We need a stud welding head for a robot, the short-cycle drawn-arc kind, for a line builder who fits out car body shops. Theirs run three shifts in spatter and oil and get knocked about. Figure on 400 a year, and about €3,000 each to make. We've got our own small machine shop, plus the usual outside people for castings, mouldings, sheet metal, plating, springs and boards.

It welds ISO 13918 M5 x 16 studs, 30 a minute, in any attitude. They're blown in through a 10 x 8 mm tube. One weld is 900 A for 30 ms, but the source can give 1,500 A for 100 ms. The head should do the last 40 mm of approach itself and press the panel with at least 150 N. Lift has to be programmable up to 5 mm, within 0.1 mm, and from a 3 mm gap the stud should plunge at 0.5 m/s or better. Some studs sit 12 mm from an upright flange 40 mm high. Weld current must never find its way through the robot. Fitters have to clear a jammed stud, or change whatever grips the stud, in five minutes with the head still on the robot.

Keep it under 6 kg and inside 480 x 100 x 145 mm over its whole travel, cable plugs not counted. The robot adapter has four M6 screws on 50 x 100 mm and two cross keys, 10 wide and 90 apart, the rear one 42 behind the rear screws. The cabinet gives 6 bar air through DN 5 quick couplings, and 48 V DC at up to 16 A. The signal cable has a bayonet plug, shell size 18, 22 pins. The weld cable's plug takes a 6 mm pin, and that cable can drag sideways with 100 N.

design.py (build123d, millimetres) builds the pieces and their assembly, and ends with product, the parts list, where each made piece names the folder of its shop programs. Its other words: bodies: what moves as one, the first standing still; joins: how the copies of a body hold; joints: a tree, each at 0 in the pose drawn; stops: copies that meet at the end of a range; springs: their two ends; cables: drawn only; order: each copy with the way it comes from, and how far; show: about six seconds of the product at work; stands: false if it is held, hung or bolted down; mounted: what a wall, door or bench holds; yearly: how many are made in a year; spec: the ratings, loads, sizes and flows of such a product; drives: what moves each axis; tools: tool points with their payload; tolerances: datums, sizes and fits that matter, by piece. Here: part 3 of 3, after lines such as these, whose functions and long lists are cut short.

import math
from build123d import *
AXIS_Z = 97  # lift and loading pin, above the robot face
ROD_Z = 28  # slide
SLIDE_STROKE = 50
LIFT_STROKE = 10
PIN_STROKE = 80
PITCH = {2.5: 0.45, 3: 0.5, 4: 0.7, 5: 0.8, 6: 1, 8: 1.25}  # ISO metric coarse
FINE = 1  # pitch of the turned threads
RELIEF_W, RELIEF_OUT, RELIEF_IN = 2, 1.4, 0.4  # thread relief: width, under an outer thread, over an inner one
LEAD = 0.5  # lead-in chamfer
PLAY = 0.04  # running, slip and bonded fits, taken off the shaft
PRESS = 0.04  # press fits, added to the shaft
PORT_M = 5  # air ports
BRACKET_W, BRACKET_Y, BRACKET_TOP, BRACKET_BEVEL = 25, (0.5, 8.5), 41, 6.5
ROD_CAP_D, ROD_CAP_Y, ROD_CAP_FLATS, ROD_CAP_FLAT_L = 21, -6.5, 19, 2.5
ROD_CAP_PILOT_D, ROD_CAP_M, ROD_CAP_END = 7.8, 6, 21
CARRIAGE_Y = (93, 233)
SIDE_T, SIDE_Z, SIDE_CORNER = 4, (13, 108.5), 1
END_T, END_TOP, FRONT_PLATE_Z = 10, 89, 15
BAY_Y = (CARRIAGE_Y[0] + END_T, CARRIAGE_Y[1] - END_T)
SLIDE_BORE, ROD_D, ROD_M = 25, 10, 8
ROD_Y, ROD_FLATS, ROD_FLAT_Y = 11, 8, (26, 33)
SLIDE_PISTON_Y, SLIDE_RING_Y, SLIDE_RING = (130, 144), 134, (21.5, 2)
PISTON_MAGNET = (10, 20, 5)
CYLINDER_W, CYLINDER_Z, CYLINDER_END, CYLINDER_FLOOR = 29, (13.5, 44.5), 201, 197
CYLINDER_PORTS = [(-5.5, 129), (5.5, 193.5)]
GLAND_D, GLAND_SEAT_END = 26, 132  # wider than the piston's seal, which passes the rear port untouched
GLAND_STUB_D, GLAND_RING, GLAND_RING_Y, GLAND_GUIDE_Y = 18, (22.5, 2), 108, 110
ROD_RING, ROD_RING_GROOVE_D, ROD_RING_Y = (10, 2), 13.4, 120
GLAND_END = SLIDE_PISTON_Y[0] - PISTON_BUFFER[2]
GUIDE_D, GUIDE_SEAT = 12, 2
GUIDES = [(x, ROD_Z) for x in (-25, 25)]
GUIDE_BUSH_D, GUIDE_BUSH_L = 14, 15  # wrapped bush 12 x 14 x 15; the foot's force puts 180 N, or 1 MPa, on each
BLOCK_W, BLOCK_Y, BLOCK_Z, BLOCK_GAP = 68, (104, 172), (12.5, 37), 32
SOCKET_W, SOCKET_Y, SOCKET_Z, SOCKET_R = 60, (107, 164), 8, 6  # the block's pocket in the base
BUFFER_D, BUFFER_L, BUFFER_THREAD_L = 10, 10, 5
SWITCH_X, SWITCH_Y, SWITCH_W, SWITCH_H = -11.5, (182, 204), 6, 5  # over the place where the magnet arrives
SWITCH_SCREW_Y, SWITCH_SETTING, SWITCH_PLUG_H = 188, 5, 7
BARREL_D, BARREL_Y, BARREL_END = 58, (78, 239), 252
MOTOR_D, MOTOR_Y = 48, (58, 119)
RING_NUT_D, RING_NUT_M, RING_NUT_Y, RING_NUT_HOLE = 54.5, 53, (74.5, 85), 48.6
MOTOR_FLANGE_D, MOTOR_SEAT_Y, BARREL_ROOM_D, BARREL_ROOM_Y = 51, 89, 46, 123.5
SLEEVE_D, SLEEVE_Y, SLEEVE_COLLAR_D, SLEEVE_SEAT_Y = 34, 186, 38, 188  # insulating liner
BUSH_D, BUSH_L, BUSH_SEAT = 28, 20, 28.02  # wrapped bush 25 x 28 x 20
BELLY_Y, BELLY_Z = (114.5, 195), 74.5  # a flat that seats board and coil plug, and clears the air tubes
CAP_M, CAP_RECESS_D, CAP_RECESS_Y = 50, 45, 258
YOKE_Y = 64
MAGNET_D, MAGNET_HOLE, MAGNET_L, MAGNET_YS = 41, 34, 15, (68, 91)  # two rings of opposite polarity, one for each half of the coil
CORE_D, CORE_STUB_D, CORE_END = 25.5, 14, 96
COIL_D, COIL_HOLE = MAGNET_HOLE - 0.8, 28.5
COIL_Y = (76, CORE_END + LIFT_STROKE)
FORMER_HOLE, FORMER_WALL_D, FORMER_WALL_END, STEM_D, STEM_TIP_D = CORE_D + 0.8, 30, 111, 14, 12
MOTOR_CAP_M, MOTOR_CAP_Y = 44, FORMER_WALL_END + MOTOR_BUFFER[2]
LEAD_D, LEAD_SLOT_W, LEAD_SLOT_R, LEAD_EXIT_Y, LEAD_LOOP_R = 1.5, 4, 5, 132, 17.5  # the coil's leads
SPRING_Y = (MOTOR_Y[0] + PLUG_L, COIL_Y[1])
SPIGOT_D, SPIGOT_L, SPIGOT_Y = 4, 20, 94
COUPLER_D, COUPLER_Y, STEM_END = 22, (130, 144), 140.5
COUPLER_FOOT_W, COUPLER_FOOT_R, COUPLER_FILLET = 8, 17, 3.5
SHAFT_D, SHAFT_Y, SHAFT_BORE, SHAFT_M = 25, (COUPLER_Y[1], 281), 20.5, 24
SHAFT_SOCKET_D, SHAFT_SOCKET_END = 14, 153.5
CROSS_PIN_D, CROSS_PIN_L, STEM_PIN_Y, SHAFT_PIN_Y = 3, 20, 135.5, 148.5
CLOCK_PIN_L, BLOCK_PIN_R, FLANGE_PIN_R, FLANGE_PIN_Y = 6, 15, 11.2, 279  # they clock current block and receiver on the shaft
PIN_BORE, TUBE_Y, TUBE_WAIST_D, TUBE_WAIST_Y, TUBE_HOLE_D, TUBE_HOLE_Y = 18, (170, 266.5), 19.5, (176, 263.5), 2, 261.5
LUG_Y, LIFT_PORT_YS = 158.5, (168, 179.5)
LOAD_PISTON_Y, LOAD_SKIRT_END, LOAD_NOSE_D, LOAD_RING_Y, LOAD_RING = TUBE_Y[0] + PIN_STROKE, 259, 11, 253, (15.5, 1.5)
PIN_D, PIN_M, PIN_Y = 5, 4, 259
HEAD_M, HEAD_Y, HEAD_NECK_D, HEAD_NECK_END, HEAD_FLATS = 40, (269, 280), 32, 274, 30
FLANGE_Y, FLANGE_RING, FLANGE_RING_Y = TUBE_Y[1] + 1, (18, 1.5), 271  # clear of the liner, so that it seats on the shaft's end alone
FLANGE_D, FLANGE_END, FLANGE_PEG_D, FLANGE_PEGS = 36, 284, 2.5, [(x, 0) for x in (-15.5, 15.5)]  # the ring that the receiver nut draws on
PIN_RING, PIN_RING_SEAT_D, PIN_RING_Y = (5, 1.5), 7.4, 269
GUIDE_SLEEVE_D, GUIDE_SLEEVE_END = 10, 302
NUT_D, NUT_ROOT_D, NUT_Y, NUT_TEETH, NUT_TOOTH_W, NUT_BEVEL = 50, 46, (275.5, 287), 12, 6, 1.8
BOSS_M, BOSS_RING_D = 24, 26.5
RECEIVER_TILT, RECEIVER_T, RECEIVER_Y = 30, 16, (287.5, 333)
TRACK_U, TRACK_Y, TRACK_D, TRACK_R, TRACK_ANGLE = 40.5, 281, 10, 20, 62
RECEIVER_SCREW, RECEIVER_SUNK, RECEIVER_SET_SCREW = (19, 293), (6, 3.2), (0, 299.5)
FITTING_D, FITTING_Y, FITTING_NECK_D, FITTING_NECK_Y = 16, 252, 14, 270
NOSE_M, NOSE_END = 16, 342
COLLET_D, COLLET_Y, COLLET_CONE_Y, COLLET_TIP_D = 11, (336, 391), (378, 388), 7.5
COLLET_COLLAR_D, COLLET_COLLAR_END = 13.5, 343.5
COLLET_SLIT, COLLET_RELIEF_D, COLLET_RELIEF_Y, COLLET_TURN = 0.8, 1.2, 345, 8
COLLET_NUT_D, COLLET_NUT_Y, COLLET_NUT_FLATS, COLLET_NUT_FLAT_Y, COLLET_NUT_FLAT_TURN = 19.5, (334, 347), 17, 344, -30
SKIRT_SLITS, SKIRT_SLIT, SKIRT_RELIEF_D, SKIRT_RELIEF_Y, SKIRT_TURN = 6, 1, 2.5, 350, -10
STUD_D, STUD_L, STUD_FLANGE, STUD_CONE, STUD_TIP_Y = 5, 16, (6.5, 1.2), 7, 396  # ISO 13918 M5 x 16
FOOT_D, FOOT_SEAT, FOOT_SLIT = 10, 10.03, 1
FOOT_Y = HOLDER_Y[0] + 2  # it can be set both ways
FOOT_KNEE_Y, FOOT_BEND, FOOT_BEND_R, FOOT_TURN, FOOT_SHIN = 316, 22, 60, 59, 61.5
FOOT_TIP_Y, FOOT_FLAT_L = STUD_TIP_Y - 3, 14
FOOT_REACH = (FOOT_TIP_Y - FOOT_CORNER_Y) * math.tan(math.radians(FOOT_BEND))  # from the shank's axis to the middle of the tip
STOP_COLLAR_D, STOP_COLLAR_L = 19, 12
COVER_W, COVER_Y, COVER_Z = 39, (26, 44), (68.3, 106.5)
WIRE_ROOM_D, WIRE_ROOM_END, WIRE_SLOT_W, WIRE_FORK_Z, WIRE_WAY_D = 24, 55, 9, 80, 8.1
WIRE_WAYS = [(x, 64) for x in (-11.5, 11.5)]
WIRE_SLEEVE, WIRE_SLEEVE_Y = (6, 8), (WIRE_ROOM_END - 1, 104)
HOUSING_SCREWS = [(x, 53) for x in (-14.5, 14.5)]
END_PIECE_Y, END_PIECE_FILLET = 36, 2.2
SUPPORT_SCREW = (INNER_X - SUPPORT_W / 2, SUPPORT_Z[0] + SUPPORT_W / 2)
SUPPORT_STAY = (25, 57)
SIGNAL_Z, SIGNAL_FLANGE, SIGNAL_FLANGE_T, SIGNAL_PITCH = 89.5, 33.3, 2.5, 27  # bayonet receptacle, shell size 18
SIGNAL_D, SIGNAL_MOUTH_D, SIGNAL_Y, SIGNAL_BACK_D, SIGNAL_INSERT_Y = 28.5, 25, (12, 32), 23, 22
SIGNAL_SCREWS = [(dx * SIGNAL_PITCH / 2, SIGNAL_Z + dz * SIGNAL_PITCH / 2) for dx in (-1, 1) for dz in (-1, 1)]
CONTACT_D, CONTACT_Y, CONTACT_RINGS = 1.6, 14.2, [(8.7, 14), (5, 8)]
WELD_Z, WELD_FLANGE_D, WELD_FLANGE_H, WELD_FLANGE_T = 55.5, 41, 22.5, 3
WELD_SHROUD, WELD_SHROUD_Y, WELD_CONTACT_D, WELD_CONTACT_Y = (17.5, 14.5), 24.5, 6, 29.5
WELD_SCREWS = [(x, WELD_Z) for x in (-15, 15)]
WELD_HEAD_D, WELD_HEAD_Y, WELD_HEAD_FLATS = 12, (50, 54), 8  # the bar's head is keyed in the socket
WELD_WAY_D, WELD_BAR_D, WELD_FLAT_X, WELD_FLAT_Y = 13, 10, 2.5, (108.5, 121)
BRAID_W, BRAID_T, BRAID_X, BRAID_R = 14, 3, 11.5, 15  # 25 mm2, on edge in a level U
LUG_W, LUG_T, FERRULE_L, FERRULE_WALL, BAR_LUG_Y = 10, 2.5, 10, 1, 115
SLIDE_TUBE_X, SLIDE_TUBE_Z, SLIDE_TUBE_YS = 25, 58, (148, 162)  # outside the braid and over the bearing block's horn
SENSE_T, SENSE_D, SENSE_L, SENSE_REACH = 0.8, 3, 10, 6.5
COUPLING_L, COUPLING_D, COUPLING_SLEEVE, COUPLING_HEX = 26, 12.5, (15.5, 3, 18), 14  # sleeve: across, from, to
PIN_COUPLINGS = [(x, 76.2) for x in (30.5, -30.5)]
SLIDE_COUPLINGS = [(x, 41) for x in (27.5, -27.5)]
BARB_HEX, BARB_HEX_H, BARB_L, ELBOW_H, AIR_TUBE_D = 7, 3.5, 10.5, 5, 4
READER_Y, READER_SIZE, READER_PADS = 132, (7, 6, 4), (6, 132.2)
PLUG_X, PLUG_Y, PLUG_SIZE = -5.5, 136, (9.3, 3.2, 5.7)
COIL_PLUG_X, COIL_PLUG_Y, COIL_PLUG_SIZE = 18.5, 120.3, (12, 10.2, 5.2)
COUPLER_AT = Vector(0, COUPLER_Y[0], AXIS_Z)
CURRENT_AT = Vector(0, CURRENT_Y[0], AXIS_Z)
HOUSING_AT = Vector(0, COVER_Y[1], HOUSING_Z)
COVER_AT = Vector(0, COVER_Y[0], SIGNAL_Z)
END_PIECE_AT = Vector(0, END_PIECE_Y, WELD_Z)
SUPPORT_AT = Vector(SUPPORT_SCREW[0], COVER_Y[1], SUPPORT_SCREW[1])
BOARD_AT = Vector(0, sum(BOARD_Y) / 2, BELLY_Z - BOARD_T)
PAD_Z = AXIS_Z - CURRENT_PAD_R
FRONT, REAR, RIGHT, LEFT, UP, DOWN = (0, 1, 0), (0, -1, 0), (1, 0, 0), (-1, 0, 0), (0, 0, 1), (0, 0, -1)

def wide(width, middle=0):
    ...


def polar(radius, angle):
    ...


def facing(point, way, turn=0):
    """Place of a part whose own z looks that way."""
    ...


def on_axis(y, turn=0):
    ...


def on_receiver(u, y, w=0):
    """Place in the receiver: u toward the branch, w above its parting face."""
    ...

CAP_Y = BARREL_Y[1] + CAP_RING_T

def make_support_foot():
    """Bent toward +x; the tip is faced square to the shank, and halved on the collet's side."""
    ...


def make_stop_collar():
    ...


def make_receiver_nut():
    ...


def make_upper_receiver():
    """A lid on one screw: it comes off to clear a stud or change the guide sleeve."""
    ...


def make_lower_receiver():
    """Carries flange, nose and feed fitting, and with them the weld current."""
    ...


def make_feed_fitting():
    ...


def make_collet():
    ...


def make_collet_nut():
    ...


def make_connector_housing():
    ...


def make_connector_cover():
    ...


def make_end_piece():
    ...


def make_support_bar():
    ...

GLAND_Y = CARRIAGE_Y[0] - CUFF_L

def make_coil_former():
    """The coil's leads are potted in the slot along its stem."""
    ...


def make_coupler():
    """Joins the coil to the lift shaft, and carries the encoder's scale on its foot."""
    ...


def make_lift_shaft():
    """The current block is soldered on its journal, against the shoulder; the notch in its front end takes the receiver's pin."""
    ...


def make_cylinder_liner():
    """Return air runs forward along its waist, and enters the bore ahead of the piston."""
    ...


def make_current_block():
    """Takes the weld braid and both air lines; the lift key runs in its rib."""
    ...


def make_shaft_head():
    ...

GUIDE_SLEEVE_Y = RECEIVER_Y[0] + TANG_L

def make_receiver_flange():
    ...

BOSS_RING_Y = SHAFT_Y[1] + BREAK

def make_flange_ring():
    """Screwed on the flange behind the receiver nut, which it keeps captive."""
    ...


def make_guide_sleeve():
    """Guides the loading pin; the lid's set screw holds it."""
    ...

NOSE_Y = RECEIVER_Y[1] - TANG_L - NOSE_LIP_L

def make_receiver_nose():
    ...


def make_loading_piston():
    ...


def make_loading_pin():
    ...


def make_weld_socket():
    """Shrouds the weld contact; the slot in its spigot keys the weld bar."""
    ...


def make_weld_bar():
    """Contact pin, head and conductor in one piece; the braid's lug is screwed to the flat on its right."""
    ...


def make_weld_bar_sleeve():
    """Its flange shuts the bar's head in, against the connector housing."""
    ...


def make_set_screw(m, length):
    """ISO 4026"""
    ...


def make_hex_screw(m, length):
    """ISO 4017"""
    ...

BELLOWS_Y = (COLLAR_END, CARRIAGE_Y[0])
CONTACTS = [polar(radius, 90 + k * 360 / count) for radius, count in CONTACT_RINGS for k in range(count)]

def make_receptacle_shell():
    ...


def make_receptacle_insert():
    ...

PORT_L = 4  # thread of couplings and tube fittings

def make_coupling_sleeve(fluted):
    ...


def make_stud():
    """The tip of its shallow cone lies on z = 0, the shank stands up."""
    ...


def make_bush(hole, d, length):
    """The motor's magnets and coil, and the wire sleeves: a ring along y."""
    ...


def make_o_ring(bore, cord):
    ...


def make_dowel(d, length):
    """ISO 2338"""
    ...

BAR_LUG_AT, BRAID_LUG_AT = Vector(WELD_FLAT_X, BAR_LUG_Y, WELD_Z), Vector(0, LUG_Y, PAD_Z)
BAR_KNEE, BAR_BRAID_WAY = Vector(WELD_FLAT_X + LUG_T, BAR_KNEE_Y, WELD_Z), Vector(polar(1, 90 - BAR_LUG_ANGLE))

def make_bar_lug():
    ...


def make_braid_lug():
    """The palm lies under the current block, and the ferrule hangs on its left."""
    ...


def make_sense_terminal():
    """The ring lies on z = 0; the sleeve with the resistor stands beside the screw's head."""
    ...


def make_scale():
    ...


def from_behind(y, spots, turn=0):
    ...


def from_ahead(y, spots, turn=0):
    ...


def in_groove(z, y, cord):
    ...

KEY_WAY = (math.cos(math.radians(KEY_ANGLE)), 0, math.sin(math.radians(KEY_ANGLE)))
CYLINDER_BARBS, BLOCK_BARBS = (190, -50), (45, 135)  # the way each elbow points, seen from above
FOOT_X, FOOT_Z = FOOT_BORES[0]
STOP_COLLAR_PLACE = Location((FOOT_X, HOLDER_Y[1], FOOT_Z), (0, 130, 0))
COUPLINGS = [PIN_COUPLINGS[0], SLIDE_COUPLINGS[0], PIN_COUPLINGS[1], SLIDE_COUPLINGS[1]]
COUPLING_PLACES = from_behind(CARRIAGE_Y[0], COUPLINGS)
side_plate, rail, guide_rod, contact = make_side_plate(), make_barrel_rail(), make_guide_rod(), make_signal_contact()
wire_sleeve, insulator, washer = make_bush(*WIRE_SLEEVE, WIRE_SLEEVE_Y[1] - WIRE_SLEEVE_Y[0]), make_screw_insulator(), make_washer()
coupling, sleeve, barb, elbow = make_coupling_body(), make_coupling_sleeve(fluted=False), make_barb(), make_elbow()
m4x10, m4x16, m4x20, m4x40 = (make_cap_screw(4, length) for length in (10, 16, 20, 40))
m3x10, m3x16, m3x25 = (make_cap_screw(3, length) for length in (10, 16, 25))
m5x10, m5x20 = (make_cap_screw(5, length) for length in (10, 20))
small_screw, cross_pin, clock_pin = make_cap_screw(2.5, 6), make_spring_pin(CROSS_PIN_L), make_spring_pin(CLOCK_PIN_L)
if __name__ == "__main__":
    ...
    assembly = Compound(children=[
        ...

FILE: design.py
        Location((FOOT_X, FOOT_Y, FOOT_Z), (0, -FOOT_TURN, 0)) * make_support_foot(),  # Support foot-1
        STOP_COLLAR_PLACE * make_stop_collar(),  # Stop collar-1
        STOP_COLLAR_PLACE * Pos(0, STOP_COLLAR_L / 2, FOOT_D / 2 + 4) * make_set_screw(4, 4),  # Collar screw, thread lock-1

        Location(HOUSING_AT) * make_connector_housing(),  # Connector housing-1
        *[place * m4x20 for place in from_ahead(BAY_Y[0], HOUSING_SCREWS + [SUPPORT_STAY])],  # Housing screw, thread lock
        *[Location((x, WIRE_SLEEVE_Y[0], z)) * wire_sleeve for x, z in WIRE_WAYS],  # Wire sleeve
        Location(SUPPORT_AT) * make_support_bar(),  # Support bar-1
        Location(END_PIECE_AT) * make_end_piece(),  # End piece-1
        from_behind(END_PIECE_Y, [SUPPORT_SCREW])[0] * m5x20,  # End screw, thread lock-1
        Location(COVER_AT) * make_connector_cover(),  # Connector cover-1
        Location(COVER_AT) * make_receptacle_shell(),  # Receptacle shell-1
        Location((0, SIGNAL_INSERT_Y - 1, SIGNAL_Z)) * make_receptacle_insert(),  # Receptacle insert-1
        *[Location((x, CONTACT_Y, SIGNAL_Z + z)) * contact for x, z in CONTACTS],  # Signal contact
        *[place * m3x25 for place in from_behind(COVER_Y[0] - SIGNAL_FLANGE_T, SIGNAL_SCREWS)],  # Receptacle screw, thread lock
        Location(END_PIECE_AT) * make_weld_socket(),  # Weld socket-1
        *[place * m4x20 for place in from_behind(END_PIECE_Y - WELD_FLANGE_T, WELD_SCREWS)],  # Socket screw, thread lock
        Location((0, WELD_CONTACT_Y, WELD_Z)) * make_weld_bar(),  # Weld bar-1
        Location((0, WELD_HEAD_Y[1], WELD_Z)) * make_weld_bar_sleeve(),  # Weld bar sleeve-1
        Location(BAR_LUG_AT) * make_bar_lug(),  # Bar lug-1
        facing(BAR_LUG_AT + Vector(LUG_T, 0, 0), RIGHT) * make_sense_terminal(),  # Sense terminal-1
        facing(BAR_LUG_AT + Vector(LUG_T + SENSE_T, 0, 0), RIGHT) * m5x10,  # Bar screw, thread lock-1
        *[place * coupling for place in COUPLING_PLACES],  # Air coupling
        COUPLING_PLACES[0] * make_coupling_sleeve(fluted=True),  # Red sleeve-1
        COUPLING_PLACES[1] * sleeve,  # Blue sleeve-1
        *[place * sleeve for place in COUPLING_PLACES[2:]],  # Black sleeve
        *[facing((x, BAY_Y[0], z), FRONT, turn) * barb for (x, z), turn in zip(COUPLINGS, (30, 0, 30, 0))],  # Plate barb

        on_axis(COIL_Y[0]) * make_coil_former(),  # Coil former-1
        on_axis(COIL_Y[0]) * make_bush(COIL_HOLE, COIL_D, COIL_Y[1] - COIL_Y[0]),  # Lift coil-1
        facing((0, SPIGOT_Y, AXIS_Z), FRONT) * make_dowel(SPIGOT_D, SPIGOT_L),  # Spring spigot-1
        Location(COUPLER_AT) * make_coupler(),  # Coupler-1
        Location(COUPLER_AT - Vector(0, 0, COUPLER_FOOT_R)) * make_scale(),  # Encoder scale-1
        *[facing((0, y, AXIS_Z), RIGHT) * cross_pin for y in (STEM_PIN_Y, SHAFT_PIN_Y)],  # Cross pin
        on_axis(SHAFT_Y[0]) * make_lift_shaft(),  # Lift shaft-1
        on_axis(TUBE_Y[0]) * make_cylinder_liner(),  # Cylinder liner-1
        Location(CURRENT_AT) * make_current_block(),  # Current block-1
        *[facing((0, y, AXIS_Z + top - CLOCK_PIN_L / 2), UP) * clock_pin for y, top in ((LUG_Y, BLOCK_PIN_R), (FLANGE_PIN_Y, FLANGE_PIN_R))],  # Clock pin
        Location(BRAID_LUG_AT) * make_braid_lug(),  # Braid lug-1
        facing((0, LUG_Y, PAD_Z - LUG_T), DOWN) * make_hex_screw(5, 10),  # Lug screw, thread lock-1
        *[facing((0, y, PAD_Z), DOWN, -turn) * elbow for y, turn in zip(LIFT_PORT_YS, BLOCK_BARBS)],  # Block elbow
        on_axis(HEAD_Y[0]) * make_shaft_head(),  # Shaft head-1
        on_axis(NUT_Y[0]) * make_receiver_nut(),  # Receiver nut-1
        on_axis(FLANGE_Y) * make_receiver_flange(),  # Receiver flange-1
        on_axis(BOSS_RING_Y) * make_flange_ring(),  # Flange ring-1
        in_groove(AXIS_Z, FLANGE_RING_Y, FLANGE_RING[1]) * make_o_ring(*FLANGE_RING),  # Flange seal-1
        in_groove(AXIS_Z, PIN_RING_Y, PIN_RING[1]) * make_o_ring(*PIN_RING),  # Pin seal-1
        on_axis(GUIDE_SLEEVE_Y) * make_guide_sleeve(),  # Guide sleeve-1
        on_receiver(0, RECEIVER_Y[0]) * make_upper_receiver(),  # Upper receiver-1
        on_receiver(0, RECEIVER_Y[0]) * make_lower_receiver(),  # Lower receiver-1
        on_receiver(*RECEIVER_SCREW, RECEIVER_T / 2 - RECEIVER_SUNK[1]) * Rot(180, 0, 0) * m3x10,  # Receiver screw, thread lock-1
        on_receiver(*RECEIVER_SET_SCREW, (GUIDE_SLEEVE_D - PLAY) / 2 + 3) * Rot(180, 0, 0) * make_set_screw(3, 3),  # Sleeve screw, thread lock-1
        on_receiver(TRACK_U, FITTING_Y) * make_feed_fitting(),  # Feed fitting-1
        on_axis(NOSE_Y) * make_receiver_nose(),  # Receiver nose-1
        on_axis(COLLET_Y[0], COLLET_TURN) * make_collet(),  # Collet-1
        on_axis(COLLET_NUT_Y[0], SKIRT_TURN) * make_collet_nut(),  # Collet nut-1
        facing((0, STUD_TIP_Y, AXIS_Z), REAR) * make_stud(),  # Stud-1

        on_axis(LOAD_PISTON_Y) * make_loading_piston(),  # Loading piston-1
        in_groove(AXIS_Z, LOAD_RING_Y, LOAD_RING[1]) * make_o_ring(*LOAD_RING),  # Loading piston seal-1
        on_axis(PIN_Y) * make_loading_pin(),  # Loading pin-1
    ])


# ---- The product
ALU, BRASS, BRONZE = "aluminium 6061-T6", "brass C360", "phosphor bronze"
STEEL, STAINLESS, SHAFTING = "free-cutting steel 11SMnPb30", "stainless steel 303", "hardened shaft steel"
PHENOLIC, RUBBER = "phenolic laminate", "rubber NBR"
MADE = {
    "Base plate": (ALU, "aluminium"), "Rod bracket": (ALU, "aluminium"), "Bearing block": (ALU, "aluminium"),
    "Rod cap": (STAINLESS, "stainless steel"), "Rod collar": (STAINLESS, "stainless steel"), "Slide rod": (SHAFTING, "ground steel"),
    "Slide piston": (BRASS, "brass"), "Piston buffer": (RUBBER, "black rubber"), "Gland": (BRONZE, "bronze"),
    "Slide cylinder": (ALU, "aluminium"), "Guide rod": (SHAFTING, "ground steel"), "Rear plate": (ALU, "aluminium"),
    "Front plate": (BRASS, "brass"), "Side plate": ("aluminium 5052-H32", "#b4b6b8 paint"), "Barrel rail": (ALU, "nickel"),
    "Blank bar": (ALU, "aluminium"), "Tube clamp": (STEEL, "nickel"), "Clamp lid": ("stainless steel 304", "stainless steel"),
    "Barrel": (ALU, "nickel"), "Barrel liner": (PHENOLIC, "brown plastic"), "Lift key": (PHENOLIC, "#26272b plastic"),
    "Cap ring": ("stainless steel 304", "stainless steel"), "Front cap": (PHENOLIC, "#34363c plastic"), "Ring nut": (STAINLESS, "stainless steel"),
    "Motor casing": (STEEL, "phosphated steel"), "Motor core": (STEEL, "zinc steel"), "Spring liner": (PHENOLIC, "brown plastic"),
    "Lift spring": ("stainless steel 304", "stainless steel"), "Motor cap": (PHENOLIC, "brown plastic"), "Motor buffer": (RUBBER, "black rubber"),
    "Encoder board": ("FR4", "green plastic"), "Foot bracket": (PHENOLIC, "#26272b plastic"), "Foot holder": (STEEL, "nickel"),
    "Support foot": (BRONZE, "bronze"), "Stop collar": (STEEL, "blackened steel"), "Connector housing": (ALU, "aluminium"),
    "Support bar": (ALU, "aluminium"), "End piece": (ALU, "aluminium"), "Connector cover": (ALU, "aluminium"),
    "Weld bar": (BRASS, "brass"), "Weld bar sleeve": (PHENOLIC, "brown plastic"), "Coil former": (PHENOLIC, "brown plastic"),
    "Coupler": (PHENOLIC, "brown plastic"), "Lift shaft": (BRASS, "brass"), "Cylinder liner": (BRASS, "brass"),
    "Current block": (BRASS, "brass"), "Shaft head": (BRASS, "brass"), "Receiver nut": (STEEL, "nickel"),
    "Guide sleeve": (BRONZE, "bronze"), "Feed fitting": (PHENOLIC, "#34363c plastic"),
    "Receiver flange": (BRONZE, "copper"), "Upper receiver": (BRONZE, "copper"), "Lower receiver": (BRONZE, "copper"),  # CuCrZr
    "Receiver nose": (BRONZE, "copper"),  # CuCrZr
    "Collet": (BRONZE, "nickel"), "Collet nut": (BRONZE, "copper"),
    "Loading piston": (BRONZE, "bronze"), "Loading pin": ("tool steel O1", "ground steel"),
    "Flange ring": (BRASS, "brass"), "Weld socket": (PHENOLIC, "#22252b plastic"), "Screw insulator": (PHENOLIC, "#26272b plastic"),
    "Magnet spacer": (ALU, "aluminium"),
}
BLACK_SCREWS = {
    "Bracket": "ISO4762 M4x16", "Block": "ISO4762 M4x10", "Side": "ISO4762 M4x10", "Rear guide": "ISO4762 M4x16", "Front guide": "ISO10642 M4x16",
    "Buffer": "ISO10642 M3x14", "Cylinder": "ISO4762 M3x16", "Switch": "ISO4017 M3x10", "Rail": "ISO10642 M4x16", "Lid": "ISO4762 M2.5x6",
    "Spring": "ISO4026 M8x6", "Board": "ISO4762 M2.5x6", "Holder": "ISO4762 M4x40", "Pinch": "ISO4762 M4x16", "Collar": "ISO4026 M4x4",
    "Housing": "ISO4762 M4x20", "Receiver": "ISO4762 M3x10", "Sleeve": "ISO4026 M3x3",
}
BRIGHT_SCREWS = {"Clamp": "ISO4762 M5x10", "Corner": "ISO4762 M4x10", "End": "ISO4762 M5x20", "Receptacle": "ISO4762 M3x25", "Socket": "ISO4762 M4x20",
                 "Bar": "ISO4762 M5x10", "Lug": "ISO4017 M5x10"}
O_RINGS = {"Slide piston seal": SLIDE_RING, "Gland seal": GLAND_RING, "Rod seal": ROD_RING, "Flange seal": FLANGE_RING, "Pin seal": PIN_RING,
           "Loading piston seal": LOAD_RING}


def thread(male, d, origin, start, end, pitch=FINE):
    """A thread along y between two stations, in a piece whose origin lies at station `origin`."""
    return {"male": male, "d": d, "pitch": pitch, "from": [0, start - origin, 0], "to": [0, end - origin, 0]}


THREADS = {
    "Rod cap": [thread(True, ROD_CAP_M, ROD_CAP_Y, BRACKET_Y[1] + 1.5, ROD_CAP_END)],
    "Slide rod": [thread(False, ROD_CAP_M, ROD_Y, ROD_Y, ROD_Y + 12), thread(True, ROD_M, ROD_Y, SLIDE_PISTON_Y[0] + RELIEF_W, SLIDE_PISTON_Y[1] - PISTON_MAGNET[2])],
    "Slide piston": [thread(False, ROD_M, SLIDE_PISTON_Y[0], SLIDE_PISTON_Y[0], SLIDE_PISTON_Y[1] - PISTON_MAGNET[2])],
    "Barrel": [thread(False, RING_NUT_M, BARREL_Y[0], BARREL_Y[0], MOTOR_SEAT_Y - RELIEF_W), thread(True, CAP_M, BARREL_Y[0], CAP_Y + RELIEF_W, BARREL_END)],
    "Ring nut": [thread(True, RING_NUT_M, RING_NUT_Y[0], BARREL_Y[0] + RELIEF_W, RING_NUT_Y[1])],
    "Front cap": [thread(False, CAP_M, CAP_Y, CAP_Y, BARREL_END - RELIEF_W)],
    "Motor casing": [thread(False, MOTOR_CAP_M, MOTOR_Y[0], MOTOR_CAP_Y + RELIEF_W, MOTOR_Y[1])],
    "Motor cap": [thread(True, MOTOR_CAP_M, MOTOR_CAP_Y, MOTOR_CAP_Y, MOTOR_Y[1])],
    "Lift shaft": [thread(True, SHAFT_M, SHAFT_Y[0], HEAD_Y[0] + RELIEF_W, SHAFT_Y[1])],
    "Shaft head": [thread(False, SHAFT_M, HEAD_Y[0], *HEAD_Y), thread(True, HEAD_M, HEAD_Y[0], HEAD_NECK_END, HEAD_Y[1])],
    "Receiver nut": [thread(False, HEAD_M, NUT_Y[0], NUT_Y[0], FLANGE_END - RELIEF_W)],
    "Receiver flange": [thread(True, BOSS_M, FLANGE_Y, SHAFT_Y[1], RECEIVER_Y[0])],
    "Flange ring": [thread(False, BOSS_M, BOSS_RING_Y, BOSS_RING_Y, RECEIVER_Y[0])],
    "Receiver nose": [thread(True, NOSE_M, NOSE_Y, RECEIVER_Y[1], NOSE_END)],
    "Collet nut": [thread(False, NOSE_M, COLLET_NUT_Y[0], COLLET_NUT_Y[0], COLLET_COLLAR_END - RELIEF_W)],
    "Loading piston": [thread(False, PIN_M, LOAD_PISTON_Y, PIN_Y - 1.5, FLANGE_Y, PITCH[PIN_M])],
    "Loading pin": [thread(True, PIN_M, PIN_Y, PIN_Y, FLANGE_Y - RELIEF_W, PITCH[PIN_M])],
}
PORT_THREAD = [{"male": True, "d": PORT_M, "pitch": PITCH[PORT_M], "from": [0, 0, 0], "to": [0, 0, -PORT_L]}]
RECEPTACLE = "bayonet signal receptacle, shell size 18, 22 pins, 13 A, 250 V"
QUICK_COUPLING = "self-sealing air quick coupling DN 5, M5 male with captive seal, 10 bar"
BUSH_STRIP = "mild steel strip with sintered bronze and PTFE lining"
BANJO = "banjo barb elbow M5 with captive seals, for 4 mm tube, 10 bar"


def unit(name, material, finish, grams, **more):
    return {"bought": name, "material": material, "finish": finish, "grams": grams, **more}


UNITS = {
    "Guide bush": unit("wrapped composite bush 12 x 14 x 15", BUSH_STRIP, "tin-plated steel", 4.6),
    "Shaft bush": unit("wrapped composite bush 25 x 28 x 20", BUSH_STRIP, "tin-plated steel", 18.7),
    "Piston magnet": unit("ring magnet 20 x 10 x 5, magnetised along, neodymium", "neodymium magnet", "nickel", 8.8),
    "Motor magnet": unit("ring magnet 41 x 34 x 15, magnetised radially, north inside, neodymium N42SH", "neodymium magnet", "nickel", 46.5),
    "Rear motor magnet": unit("ring magnet 41 x 34 x 15, magnetised radially, south inside, neodymium N42SH", "neodymium magnet", "nickel", 46.5),
    "Lift coil": unit("self-bonded voice coil 28.5 x 33.2 x 30, two oppositely wound halves of 124 turns in series, 2.1 ohm, 48 V, 3 A lasting, 16 A peak", "copper", "copper", 45),
    "Bellows": unit("rod bellows 14 x 32, 25 to 80 long, with breather hole, rubber NBR", "rubber NBR", "black rubber", 14, flexible=True),
    "Wiper": unit("shaft wiper 25 x 33 x 4.5, rubber NBR", "rubber NBR", "black rubber", 1.6),
    "Slide buffer": unit("polyurethane buffer 10 x 10, 90 Shore A, with M3 insert", "TPU", "black rubber", 1.5,
                         threads=[{"male": False, "d": 3, "pitch": PITCH[3], "from": [0, 0, 0], "to": [0, 0, BUFFER_THREAD_L]}]),
    "Cross pin": unit("slotted spring pin ISO 8752 3 x 20, heavy duty, 6.32 kN", "spring steel", "oiled spring steel", 0.7, flexible=True),
    "Clock pin": unit("slotted spring pin ISO 8752 3 x 6, heavy duty, 6.32 kN", "spring steel", "oiled spring steel", 0.2, flexible=True),
    "Holder washer": {"bought": "ISO7089 M4", "finish": "blackened steel"},
    "Spring spigot": {"bought": "ISO2338 4x20", "finish": "stainless steel"},
    "Home switch": unit("magnetic cylinder switch 24 V, PNP, weld-field immune, slotted mount, keyed 3-pole plug", "PA6", "black plastic", 4),
    "Encoder scale": unit("reflective linear encoder scale 14 x 6, 0.08 mm pitch", "stainless steel", "chrome", 0.1),
    "Read head": unit("reflective encoder read head 5 V, 30 mA, TTL A and B, 0.005 mm a count, four marked leads", "PC", "black plastic", 0.3),
    "Coil plug": unit("keyed plug and socket, 2 poles, 60 V, 15 A lasting, 30 A peak", "PA6", "yellow plastic", 2),
    "Encoder plug": unit("Molex PicoBlade keyed plug and board socket, 6 pins, 1 A", "PA6", "white plastic", 0.4),
    "Receptacle shell": unit(RECEPTACLE, "zinc", "nickel", 32),
    "Receptacle insert": unit(RECEPTACLE, "PBT-GF30", "black plastic", 5),
    "Signal contact": unit(RECEPTACLE, "brass", "gold", 0.3),
    "Wire sleeve": unit("polyamide tube 8 x 6, 50 long", "PA12", "white plastic", 1.1),
    "Bar lug": unit("30 degree lug M5 for 25 mm2 flat braid 14 x 3", "copper, tinned", "tin", 7),
    "Braid lug": unit("flag lug M5 for 25 mm2 flat braid 14 x 3", "copper, tinned", "tin", 13),
    "Sense terminal": unit("right-angle ring terminal M5 with a 1 kohm fusible resistor in its sleeve", "copper, tinned", "tin", 0.8),
    "Air coupling": unit(QUICK_COUPLING, "brass", "nickel", 26, threads=PORT_THREAD),
    "Red sleeve": unit(QUICK_COUPLING, "aluminium", "#b02a40 paint", 2),
    "Blue sleeve": unit(QUICK_COUPLING, "aluminium", "#2c3560 paint", 2),
    "Black sleeve": unit(QUICK_COUPLING, "aluminium", "black paint", 2),
    "Plate barb": unit("barb fitting M5 with captive seal, for 4 mm tube, 10 bar", "brass", "nickel", 2, threads=PORT_THREAD),
    "Block elbow": unit(BANJO, "brass", "nickel", 3.5, threads=PORT_THREAD),
    "Cylinder elbow": unit(BANJO, "brass", "nickel", 3.5, threads=PORT_THREAD),
    "Stud": unit("weld stud M5 x 16, ISO 13918, steel 4.8, zinc plated", "mild steel S235", "zinc steel", 2.5, prop=True),
}


def copies(name, count):
    return [f"{name}-{k + 1}" for k in range(count)]


def firsts(*names):
    return [f"{name}-1" for name in names]


def screws(name, count=1):
    return copies(f"{name} screw, thread lock", count)


def put(what, way=None, travel=30):
    step = {"put": [what] if isinstance(what, str) else what}
    return {**step, "from": list(way), "travel": travel} if way else step


def group(name, *steps):
    return {"group": name, "steps": list(steps)}


def cable(d, finish, *through):
    return {"d": d, "finish": finish, "through": [[body, list(point), list(way)] for body, point, way in through]}


def sided(every):
    """Copies on the right, then those on the left."""
    return every[:len(every) // 2], every[len(every) // 2:]


RECEIVER_UP = (math.sin(math.radians(RECEIVER_TILT)), 0, math.cos(math.radians(RECEIVER_TILT)))
COLLAR_OUT = tuple((STOP_COLLAR_PLACE * Pos(0, 0, 1)).position - STOP_COLLAR_PLACE.position)
KEY_IN = {"put": ["Lift key-1"], "path": [[-7 * v for v in KEY_WAY], [0, -110, 0]]}  # along the bore, then outward into its hole
ORDER = [
    group("weld lead", put("Weld socket-1"), put("Weld bar-1", FRONT), put("Weld bar sleeve-1", FRONT, 85)),
    group("cylinder", put("Slide cylinder-1"), put(copies("Cylinder elbow", 2), UP), put("Home switch-1", UP), put(screws("Switch"), UP)),
    group("bearing block", put("Bearing block-1"), put(["Guide bush-1", "Guide bush-3"], REAR), put(["Guide bush-2", "Guide bush-4"], FRONT)),
    group("front plate", put("Front plate-1"), put(copies("Slide buffer", 2), REAR), put(screws("Buffer", 2), FRONT)),
    group("slide piston", put("Slide piston-1"), put("Slide piston seal-1", FRONT, 15), put("Slide rod-1", REAR), put("Piston magnet-1", FRONT), put("Piston buffer-1", REAR, 130)),
    group("slide",
          put("Rear plate-1"), put("Gland-1", FRONT), put("Gland seal-1", FRONT), put("Rod seal-1", FRONT, 15),
          put(["Air coupling-1", "Red sleeve-1"], REAR), put(["Air coupling-2", "Blue sleeve-1"], REAR),
          put(["Air coupling-3", "Black sleeve-1"], REAR), put(["Air coupling-4", "Black sleeve-2"], REAR), put(copies("Plate barb", 4), FRONT),
          put("@slide piston", FRONT, 130), put("Connector housing-1", REAR), put("Support bar-1", REAR), put(screws("Housing", 3), FRONT),
          put(copies("Wire sleeve", 2), FRONT, 55), put("Connector cover-1", REAR),
          put(firsts("Receptacle shell", "Receptacle insert") + copies("Signal contact", len(CONTACTS)), REAR), put(screws("Receptacle", 4), REAR),
          put("End piece-1", REAR), put(screws("End"), REAR), put("@weld lead", REAR, 100), put(screws("Socket", 2), REAR),
          put("@cylinder", FRONT, 60), put(screws("Cylinder", 4), REAR),
          put(copies("Guide rod", 2), FRONT), put(screws("Rear guide", 2), REAR), put("@bearing block", FRONT, 130),
          put("@front plate", FRONT), put(screws("Front guide", 2), FRONT)),
    group("coil", put("Coil former-1"), put("Lift coil-1", REAR, 40), put("Spring spigot-1", REAR, 45)),
    group("motor cap", put("Motor cap-1"), put("Motor buffer-1", REAR)),
    group("lift shaft", put("Lift shaft-1"), put("Current block-1", REAR, 50), put("Clock pin-1", UP), put("Cylinder liner-1", FRONT, 120)),
    group("lift unit",
          put("Motor casing-1"), put("Motor core-1", FRONT, 70), put("Spring liner-1", FRONT, 60),
          put("Rear motor magnet-1", FRONT, 60), put("Magnet spacer-1", FRONT, 50), put("Motor magnet-1", FRONT, 50), put("@coil", FRONT, 50),
          put("@motor cap", FRONT), put("Lift spring-1", REAR, 55), put(screws("Spring"), REAR), put("Coupler-1", FRONT), put("Cross pin-1", RIGHT),
          put("@lift shaft", FRONT), put("Cross pin-2", RIGHT), put("Encoder scale-1", DOWN)),
    group("barrel liner", put("Barrel liner-1"), put("Shaft bush-1", REAR), put("Shaft bush-2", FRONT)),
    group("encoder board", put("Encoder board-1"), put("Encoder plug-1", DOWN), put("Read head-1", UP)),
    group("front cap", put("Front cap-1"), put("Wiper-1", REAR)),
    group("barrel",
          put("Barrel-1"), put("@barrel liner", REAR, 180), KEY_IN, put("@lift unit", REAR, 210), put("Ring nut-1", REAR, 35),
          put("Braid lug-1", DOWN), put(screws("Lug"), DOWN), put("Block elbow-1", DOWN), put("Block elbow-2", DOWN),
          put("@encoder board", DOWN), put(screws("Board", 2), DOWN), put("Coil plug-1", DOWN),
          put("Barrel rail-1", RIGHT), put("Barrel rail-2", LEFT), put(sided(screws("Rail", 4))[0], RIGHT), put(sided(screws("Rail", 4))[1], LEFT),
          put("Cap ring-1", FRONT, 50), put("@front cap", FRONT, 50), put("Shaft head-1", FRONT)),
    group("loading pin", put("Loading piston-1"), put("Loading piston seal-1", REAR, 15), put("Loading pin-1", FRONT)),
    group("receiver body", put("Lower receiver-1"), put(firsts("Receiver flange", "Receiver nose"), RECEIVER_UP)),
    group("receiver",
          put("@receiver body"), put("Feed fitting-1", REAR), put("Guide sleeve-1", RECEIVER_UP), put("Upper receiver-1", RECEIVER_UP),
          put(screws("Receiver") + screws("Sleeve"), RECEIVER_UP), put("Clock pin-2", UP), put("Receiver nut-1", REAR, 45), put("Flange ring-1", REAR),
          put("Flange seal-1", REAR, 15), put("Pin seal-1", REAR, 15), put("@loading pin", REAR, 130)),
    group("foot", put("Support foot-1"), put("Stop collar-1", REAR), put(screws("Collar"), COLLAR_OUT)),
    put("Base plate-1"), put("Rod bracket-1", UP), put(screws("Bracket", 2), DOWN),
    group("slide with bellows", put("@slide"), put("Bellows-1", REAR, 90), put("Rod collar-1", REAR)),
    put("@slide with bellows", UP, 60), put(screws("Block", 4), DOWN), put("Rod cap-1", REAR),
    put("@barrel", UP, 60), put("Bar lug-1", RIGHT, 45), put("Sense terminal-1", RIGHT, 45), put(screws("Bar"), RIGHT, 45),
    put("Blank bar-1", RIGHT), put("Tube clamp-1", LEFT), put("Side plate-1", RIGHT), put("Side plate-2", LEFT),
    *[put([copy for name, count in (("Side", 12), ("Corner", 2), ("Clamp", 4)) for copy in sided(screws(name, count))[k]], way) for k, way in enumerate((RIGHT, LEFT))],
    put("Clamp lid-1", UP), put(screws("Lid", 3), UP),
    put("Foot bracket-1", FRONT, 55), put("Foot holder-1", FRONT, 40), put(copies("Screw insulator", 2), FRONT), put(copies("Holder washer", 2), FRONT),
    put(screws("Holder", 2), FRONT, 45), put("@receiver", FRONT, 45), put("Collet-1", FRONT, 50), put("Collet nut-1", FRONT, 65),
    put("@foot", FRONT, 20), put(screws("Pinch", 2), DOWN), put("Stud-1", FRONT),
]

# Rails, all from the weld controller's cabinet, which fuses them; its stop circuit cuts weld power and the coil amplifier, and vents the air.
# The frame carries no current: weld bar, lift and foot are insulated from it. Shields end on the receptacle's shell.
# The harness is threaded and pinned while the connector housing is still open. The braid comes with both lugs on, and goes in with the barrel;
# its free lug, the three plugs and the tubes are made fast from the open sides, before the side plates.
#   Weld current, 1500 A for 100 ms at most, 120 A rms (the M5 stud takes 900 A for 30 ms: 110 A rms at 30 studs a minute):
#     weld bar, braid, current block, lift shaft, receiver, collet; return through the workpiece.
#   48 V, 3 A rms and 16 A peak, coil amplifier: two leads on doubled pins of the receptacle to the coil plug, and a loop of fine-stranded
#     wire from there round the coupler. Level, the lift is held with 2.1 A; welding downward, 4.1 A for 0.3 s of a 2 s cycle is 1.6 A rms.
#   5 V, 0.15 A, encoder input (RS-422): a supply pair and a shielded quad to the encoder plug; four leads from the board to the read head.
#   24 V, 0.1 A, home input: three-core cable to the home switch's plug.
#   Arc voltage input: one wire from the weld bar, behind the fusible resistor in its terminal.
#   Air, 6 bar, from the feeder's valves and throttles: red, pin forward; blue, slide forward; the far couplings, pin and slide back.
C, L = "carriage", "lift"
TAIL_Y, BRAID_END_Y = BAY_Y[0] + BARB_L, LUG_Y + LUG_W / 2

def through_way(side, dx, dz):
    """From the back of the receptacle, through a wire way of the housing and the rear plate."""
    x, z = WIRE_WAYS[side > 0][0] + dx, WIRE_WAYS[0][1] + dz
    return [(C, (side * 1.5 + dx, SIGNAL_Y[1], SIGNAL_Z + 1 + dz), FRONT), (C, (x - side * 5.3, 47.3 + dz / 5, z + 8.5), (side * 0.55, 0, -0.85)),
            (C, (x, WIRE_ROOM_END + 1.5, z), FRONT), (C, (x, WIRE_SLEEVE_Y[1], z), FRONT)]


def coil_leads(k):
    """One pole: from the receptacle to the coil plug, and from there half round the coupler and back along the former's stem."""
    finish, off, bend = "red plastic" if k > 0 else "black rubber", 0.9 * k, 3.3 * LEAD_D
    (inner, outer), y, z = wide(COIL_PLUG_SIZE[0], COIL_PLUG_X), COIL_PLUG_Y - off, BELLY_Z - COIL_PLUG_SIZE[2] / 2
    loop, slot_z = LEAD_LOOP_R + off, AXIS_Z + LEAD_SLOT_R + LEAD_D / 2
    return [cable(LEAD_D, finish, *through_way(1, -off, 1), (C, (22, 113 - off, 62), (1, 0.4, 0)), (C, (outer + bend, y - 1.5, z - bend), (0, 0.4, 1)), (C, (outer, y, z), LEFT)),
            cable(LEAD_D, finish, (C, (inner, y, z), LEFT), (C, (-7, y + 1, 78.5), (-1, 0, 0.7)), (C, (-loop, y + 4, AXIS_Z), (0, 0.2, 1)),
                  (L, (off - bend - 1, LEAD_EXIT_Y, AXIS_Z + loop - 1), RIGHT), (L, (off, LEAD_EXIT_Y, slot_z + bend), DOWN), (L, (off, LEAD_EXIT_Y - bend, slot_z), REAR),
                  (L, (off, FORMER_WALL_END + 2, slot_z), REAR), (L, (off, COIL_Y[1] + LEAD_D / 2, AXIS_Z + COIL_HOLE / 2), UP))]


def elbow_end(body, spot, z, turn):
    (x, y), (dx, dy) = spot, polar(1, turn)
    return body, (x + BARB_L * dx, y + BARB_L * dy, z), (-dx, -dy, 0)


def barb_end(spot):
    return C, (spot[0], TAIL_Y, spot[1]), FRONT


CYLINDER_ENDS = [elbow_end(C, spot, CYLINDER_Z[1] + ELBOW_H, turn) for spot, turn in zip(CYLINDER_PORTS, CYLINDER_BARBS)]
BLOCK_ENDS = [elbow_end(L, (0, y), PAD_Z - ELBOW_H, turn) for y, turn in zip(LIFT_PORT_YS, BLOCK_BARBS)]


def lift_tube(k, finish):
    """Forward beside the barrel, and back to its elbow in a level loop that rolls with the lift."""
    side, y, z = (1, -1)[k], LIFT_PORT_YS[k], PAD_Z - ELBOW_H
    return cable(AIR_TUBE_D, finish, barb_end(PIN_COUPLINGS[k]), (C, (side * 29.5, y - 13, z + 1), FRONT), (L, (side * 16.5, y + 11, z), (-side, 0, 0)), BLOCK_ENDS[k])


CABLES = [
    *coil_leads(1), *coil_leads(-1),
    cable(1.2, "white plastic", *through_way(1, 0, -1.2), (C, (19, 116, 59), (0.3, 1, -0.4)), (C, (WELD_FLAT_X + LUG_T + SENSE_L, BAR_LUG_Y + SENSE_REACH, WELD_Z), LEFT)),
    *[cable(2.2, "grey plastic", *through_way(-1, 1.2 * k, 1), (C, (-11 + 1.2 * k, 127, 59), (0.3, 1, -0.1)), (C, (PLUG_X + 2.5 * k, PLUG_Y, BOARD_AT.Z - PLUG_SIZE[2]), UP))
      for k in (-1, 1)],
    cable(0.6, "grey plastic", (C, (READER_SIZE[0] / 2, READER_PADS[1], BELLY_Z + 2.5), RIGHT), (C, (*READER_PADS, BELLY_Z), DOWN)),  # four cores, flat
    cable(2.5, "black rubber", *through_way(-1, 0, -1.4), (C, (-20, 130, 60), FRONT), (C, (-18, 190, 66.5), (0.5, 1, 0)),
          (C, (SWITCH_X, SWITCH_Y[1] - SWITCH_W / 2, CYLINDER_Z[1] + SWITCH_H + SWITCH_PLUG_H), DOWN)),
    cable(BRAID_T + 0.5, "grey plastic", (C, BAR_KNEE + FERRULE_L * BAR_BRAID_WAY, BAR_BRAID_WAY), (L, (2 * BRAID_R - BRAID_X, BRAID_END_Y, WELD_Z), FRONT),
          (L, (BRAID_R - BRAID_X, BRAID_END_Y + BRAID_R, WELD_Z), LEFT), (L, (-BRAID_X, BRAID_END_Y, WELD_Z), REAR)),
    lift_tube(0, "red plastic"), lift_tube(1, "black rubber"),
    cable(AIR_TUBE_D, "blue plastic", barb_end(SLIDE_COUPLINGS[0]), *[(C, (SLIDE_TUBE_X, y, SLIDE_TUBE_Z), FRONT) for y in SLIDE_TUBE_YS], CYLINDER_ENDS[1]),
    cable(AIR_TUBE_D, "black rubber", barb_end(SLIDE_COUPLINGS[1]), CYLINDER_ENDS[0]),
]

GENERAL = "ISO 2768-mK"


def turned(*fits, origin):
    """Tolerances of a round piece from (diameter, station, band). Its fits run true to each other."""
    true = {"position": 0.03} if len(fits) > 1 else {}
    return {"general": GENERAL, "features": [{"at": [d / 2, y - origin, 0], "size": band, **true} for d, y, band in fits]}


AIR_BAR, SLIDE_FORCE = 6, (245, 290)  # back and forward
FOOT_OFFSET = polar(FOOT_REACH - FOOT_D / 4, FOOT_TURN)
FOOT_TIP = [FOOT_X + FOOT_OFFSET[0], FOOT_TIP_Y, FOOT_Z + FOOT_OFFSET[1]]


def elbow_mouth(end):
    return [a + b for a, b in zip(*end[1:])]


AIRWAYS = [  # the tubes between them are under "cables"
    *[([x, CARRIAGE_Y[0] - COUPLING_L + 2, z], [x, TAIL_Y - 1, z]) for x, z in COUPLINGS],
    (elbow_mouth(CYLINDER_ENDS[0]), [0, CYLINDER_PORTS[0][1], ROD_Z + SLIDE_BORE / 2 - 1]), (elbow_mouth(CYLINDER_ENDS[1]), [0, CYLINDER_PORTS[1][1], ROD_Z]),
    (elbow_mouth(BLOCK_ENDS[0]), [0, LIFT_PORT_YS[0], AXIS_Z]), (elbow_mouth(BLOCK_ENDS[1]), [0, TUBE_HOLE_Y, AXIS_Z + PIN_BORE / 2 - 1]),
]
BASE_LINK = firsts("Base plate", "Rod bracket", "Bearing block", "Rod cap", "Rod collar", "Slide rod", "Slide piston", "Slide piston seal", "Piston buffer",
                   "Piston magnet", "Bellows") + screws("Bracket", 2) + screws("Block", 4) + copies("Guide bush", 4)
LIFT_LINK = firsts("Coil former", "Lift coil", "Spring spigot", "Coupler", "Encoder scale", "Lift shaft", "Cylinder liner", "Current block",
                   "Shaft head", "Receiver nut", "Receiver flange", "Flange seal", "Pin seal", "Guide sleeve", "Upper receiver", "Lower receiver",
                   "Flange ring", "Feed fitting", "Receiver nose", "Collet", "Collet nut", "Stud", "Braid lug")
LIFT_LINK += screws("Lug") + screws("Receiver") + screws("Sleeve") + copies("Block elbow", 2) + copies("Cross pin", 2) + copies("Clock pin", 2)
PIN_LINK = firsts("Loading piston", "Loading piston seal", "Loading pin")
EVERY_COPY = [copy for step in ORDER for part in step.get("steps", [step]) for copy in part["put"] if copy[0] != "@"]

product = {
    "name": "Robotic stud welding head",
    "yearly": 400,
    "pieces": {
        **{name: {"folder": name.lower().replace(" ", "_"), "material": material, "finish": finish, **({"threads": THREADS[name]} if name in THREADS else {})}
           for name, (material, finish) in MADE.items()},
        **{f"{name} screw, thread lock": {"bought": size, "finish": finish}
           for listed, finish in ((BLACK_SCREWS, "blackened steel"), (BRIGHT_SCREWS, "zinc steel")) for name, size in listed.items()},
        **{name: {"bought": f"ORING {bore}x{cord}", "material": RUBBER} for name, (bore, cord) in O_RINGS.items()},
        **UNITS,
    },
    "bodies": {"base": BASE_LINK, "carriage": [copy for copy in EVERY_COPY if copy not in BASE_LINK + LIFT_LINK + PIN_LINK], "lift": LIFT_LINK, "pin": PIN_LINK},
    "joins": [
        *[[bush, "Bearing block-1", "press"] for bush in copies("Guide bush", 4)],
        *[[sleeve, "Connector housing-1", "glue"] for sleeve in copies("Wire sleeve", 2)],
        *[[pin, "Receptacle insert-1", "press"] for pin in copies("Signal contact", len(CONTACTS))],  # as the receptacle is sold
        ["Receptacle insert-1", "Receptacle shell-1", "glue"],
        *[[bush, "Barrel liner-1", "glue"] for bush in copies("Shaft bush", 2)],
        ["Cross pin-1", "Coupler-1", "press"], ["Cross pin-2", "Lift shaft-1", "press"],
        ["Clock pin-1", "Lift shaft-1", "press"], ["Clock pin-2", "Receiver flange-1", "press"],
        *[[*firsts(a, b), how] for a, b, how in (
            ("Piston buffer", "Slide piston", "glue"), ("Piston magnet", "Slide piston", "glue"), ("Gland", "Rear plate", "press"),
            ("Barrel liner", "Barrel", "glue"), ("Wiper", "Front cap", "press"), ("Motor core", "Motor casing", "press"),
            ("Rear motor magnet", "Motor casing", "glue"), ("Magnet spacer", "Motor casing", "glue"),
            ("Motor magnet", "Motor casing", "glue"), ("Spring liner", "Motor core", "glue"), ("Motor buffer", "Motor cap", "glue"),
            ("Encoder plug", "Encoder board", "solder"), ("Lift coil", "Coil former", "glue"), ("Spring spigot", "Coil former", "glue"),
            ("Encoder scale", "Coupler", "glue"), ("Cylinder liner", "Lift shaft", "glue"), ("Current block", "Lift shaft", "solder"),
            ("Lift key", "Barrel", "glue"), ("Coil plug", "Barrel", "glue"), ("Read head", "Encoder board", "glue"), ("Feed fitting", "Lower receiver", "glue"),
            ("Support foot", "Foot holder", "clamp"), ("Stud", "Collet", "clamp"))],  # the collet's spring fingers hold the stud, without a screw
        *[[piece, "Coupler-1", "glue"] for piece in firsts("Coil former", "Lift shaft")],  # bonded while the coil is shimmed true in its gap, and pinned
        *[[piece, "Lower receiver-1", "solder"] for piece in firsts("Receiver flange", "Receiver nose")],  # silver brazed with a torch
        *[[*firsts(a, b), "glue"] for a, b in (  # thread lock, which also seals the slide piston's thread
            ("Slide piston", "Slide rod"), ("Rod cap", "Slide rod"), ("Ring nut", "Barrel"), ("Motor cap", "Motor casing"), ("Shaft head", "Lift shaft"),
            ("Flange ring", "Receiver flange"), ("Loading pin", "Loading piston"), ("Spring screw, thread lock", "Motor core"))],
    ],
    "joints": [
        {"name": "slide", "type": "slide", "on": "base", "moves": "carriage", "at": [0, sum(BLOCK_Y) / 2, ROD_Z], "axis": FRONT, "range": [-SLIDE_STROKE, 0]},
        {"name": "lift", "type": "slide", "on": "carriage", "moves": "lift", "at": [0, (SLEEVE_Y + BARREL_END) / 2, AXIS_Z], "axis": FRONT, "range": [-LIFT_STROKE, 0]},
        {"name": "loading pin", "type": "slide", "on": "lift", "moves": "pin", "at": [0, LOAD_RING_Y, AXIS_Z], "axis": FRONT, "range": [-PIN_STROKE, 0]},
    ],
    "stops": [{"joint": joint, "at": at, "between": firsts(a, b)} for joint, at, a, b in (
        ("slide", 0, "Gland", "Piston buffer"), ("slide", -SLIDE_STROKE, "Slide buffer", "Bearing block"),
        ("lift", 0, "Coil former", "Motor buffer"), ("lift", -LIFT_STROKE, "Coil former", "Motor core"),
        ("loading pin", 0, "Loading piston", "Receiver flange"), ("loading pin", -PIN_STROKE, "Loading piston", "Lift shaft"))],
    "drives": [
        {"joint": "slide", "by": firsts("Slide piston", "Slide cylinder"), "rated": SLIDE_FORCE[0], "peak": SLIDE_FORCE[1], "speed": 250},  # bore 25 at 6 bar
        {"joint": "lift", "by": firsts("Motor magnet", "Lift coil"), "rated": 20, "peak": 107, "speed": 800},  # at 3 A and 16 A, both ways and over the whole stroke
        {"joint": "loading pin", "by": firsts("Cylinder liner", "Loading piston"), "rated": 140, "peak": 150, "speed": 600},  # bore 18 at 6 bar, more than coil and spring plunge with
    ],
    "tools": [{"on": "Collet-1", "at": [0, COLLET_Y[1], AXIS_Z], "payload_kg": 0.01}],
    "springs": [
        {"copy": "Lift spring-1", "from": ["carriage", [0, SPRING_Y[0], AXIS_Z]], "to": ["lift", [0, SPRING_Y[1], AXIS_Z]]},
        {"copy": "Bellows-1", "from": ["base", [0, BELLOWS_Y[0], ROD_Z]], "to": ["carriage", [0, BELLOWS_Y[1], ROD_Z]]},  # it only folds
    ],
    "cables": CABLES,
    "order": ORDER,
    "show": [
        {"move": {"slide": -SLIDE_STROKE}, "seconds": 0.9},  # home
        {"move": {"loading pin": -PIN_STROKE}, "seconds": 0.7},  # clears the track for the next stud
        {"move": {"loading pin": 0}, "seconds": 0.6},
        {"move": {"slide": -3}, "seconds": 0.9},  # the stud touches the panel
        {"move": {"slide": 0, "lift": -3}, "seconds": 0.3},  # the foot lands
        {"move": {"lift": -6}, "seconds": 0.5},  # the arc is drawn
        {"move": {"lift": -2}, "seconds": 0.3},  # plunge
        {"move": {"slide": -SLIDE_STROKE, "lift": 0}, "seconds": 0.9},
        {"move": {"slide": 0}, "seconds": 0.9},
    ],
    "mounted": ["Base plate-1"],
    "stands": False,
    "tolerances": {
        "Bearing block": {"general": GENERAL, "datums": [[0, GUIDE_BUSH_L, 0], [0, 0, BLOCK_Z[0] - SOCKET_Z + LEAD / 2]],
                          "features": [{"at": [x, GUIDE_BUSH_L, z - SOCKET_Z], "size": "H7", "position": 0.03} for x, z in GUIDES]},
        "Rear plate": {"general": GENERAL, "datums": [[0, END_T, 2]],
                       "features": [{"at": [0, END_T / 2, ROD_Z - SIDE_Z[0]], "size": "H7", "position": 0.03},
                                    *[{"at": [x + GUIDE_D / 2, END_T - GUIDE_SEAT / 2, z - SIDE_Z[0]], "size": "H7", "position": 0.03} for x, z in GUIDES]]},
        "Front plate": {"general": GENERAL, "datums": [[0, 0, 2]],
                        "features": [{"at": [x + GUIDE_D / 2, GUIDE_SEAT / 2, z - FRONT_PLATE_Z], "size": "H7", "position": 0.03} for x, z in GUIDES]},
        "Slide cylinder": {"general": GENERAL, "datums": [[0, 0, GLAND_D / 2 + 2]],
                           "features": [{"at": [0, SLIDE_STROKE, 0], "size": "H8", "ra": 0.4}, {"at": [0, GLAND_GUIDE_Y - BAY_Y[0], 0], "size": "H8", "position": 0.03}]},
        "Guide rod": turned((GUIDE_D - PLAY, sum(BAY_Y) / 2, "js6"), origin=BAY_Y[0] - GUIDE_SEAT),
        "Slide rod": turned((ROD_D - PLAY, BAY_Y[0], "js6"), origin=ROD_Y),
        "Slide piston": turned((SLIDE_BORE - 0.1, SLIDE_RING_Y - 2, "h8"), origin=SLIDE_PISTON_Y[0]),
        "Gland": turned((GLAND_STUB_D + PRESS, BAY_Y[0] - 2, "js7"), (GLAND_D - PLAY, GLAND_END - 2, "h7"), (ROD_D, GLAND_END - 2, "H7"), origin=GLAND_Y),
        "Barrel": turned((MOTOR_D, MOTOR_SEAT_Y + 5, "H7"), (SLEEVE_D, BARREL_Y[1], "H7"), origin=BARREL_Y[0]),
        "Barrel liner": turned((SLEEVE_D - PLAY, BARREL_Y[1], "h8"), (BUSH_SEAT, BARREL_Y[1], "H8"), origin=SLEEVE_Y),
        "Motor casing": turned((CORE_STUB_D, YOKE_Y - 3, "H7"), (MOTOR_D - PLAY, MOTOR_SEAT_Y + 5, "h7"), (MAGNET_D + PLAY, MOTOR_SEAT_Y, "H8"), origin=MOTOR_Y[0]),
        "Motor core": turned((CORE_STUB_D + PRESS, YOKE_Y - 3, "js7"), (CORE_D, MOTOR_SEAT_Y, "h8"), origin=MOTOR_Y[0]),
        "Coil former": turned((FORMER_HOLE, MOTOR_SEAT_Y, "H9"), (COIL_HOLE - PLAY, MOTOR_SEAT_Y, "h8"), (STEM_TIP_D - PLAY, STEM_END - 2, "h8"), origin=COIL_Y[0]),
        "Coupler": turned((STEM_TIP_D, STEM_END - 2, "H8"), (SHAFT_SOCKET_D - PLAY, SHAFT_SOCKET_END - 2, "h8"), origin=COUPLER_Y[0]),
        "Lift shaft": turned((SHAFT_D - PLAY, BARREL_Y[1], "js7"), (SHAFT_SOCKET_D, SHAFT_SOCKET_END - 2, "H8"), (SHAFT_BORE, BARREL_Y[1], "H7"), origin=SHAFT_Y[0]),
        "Cylinder liner": {"general": GENERAL, "features": [{"at": [PIN_BORE / 2, PIN_STROKE / 2, 0], "size": "H8", "ra": 0.4},
                                                            {"at": [(SHAFT_BORE - PLAY) / 2, 3, 0], "size": "h7"}]},
        "Loading piston": turned((PIN_BORE - 2 * PLAY, LOAD_SKIRT_END - 2, "h8"), origin=LOAD_PISTON_Y),
        "Receiver flange": turned((SHAFT_BORE - PLAY, FLANGE_PIN_Y - 3, "h7"), origin=FLANGE_Y),
    },
    "spec": {
        "grams": 5000,
        "size": [403, 90, 130],
        "volts": 48,
        "mates": [["Base plate-1", "M6"]],
        "loads": [{"on": "Support foot-1", "newtons": SLIDE_FORCE[1], "way": REAR, "at": FOOT_TIP}, {"in": "Slide cylinder-1", "bar": AIR_BAR}],
        "flows": [{"of": "air", "bar": AIR_BAR, "in": start, "out": end, "bore": 1.8} for start, end in AIRWAYS],
    },
}
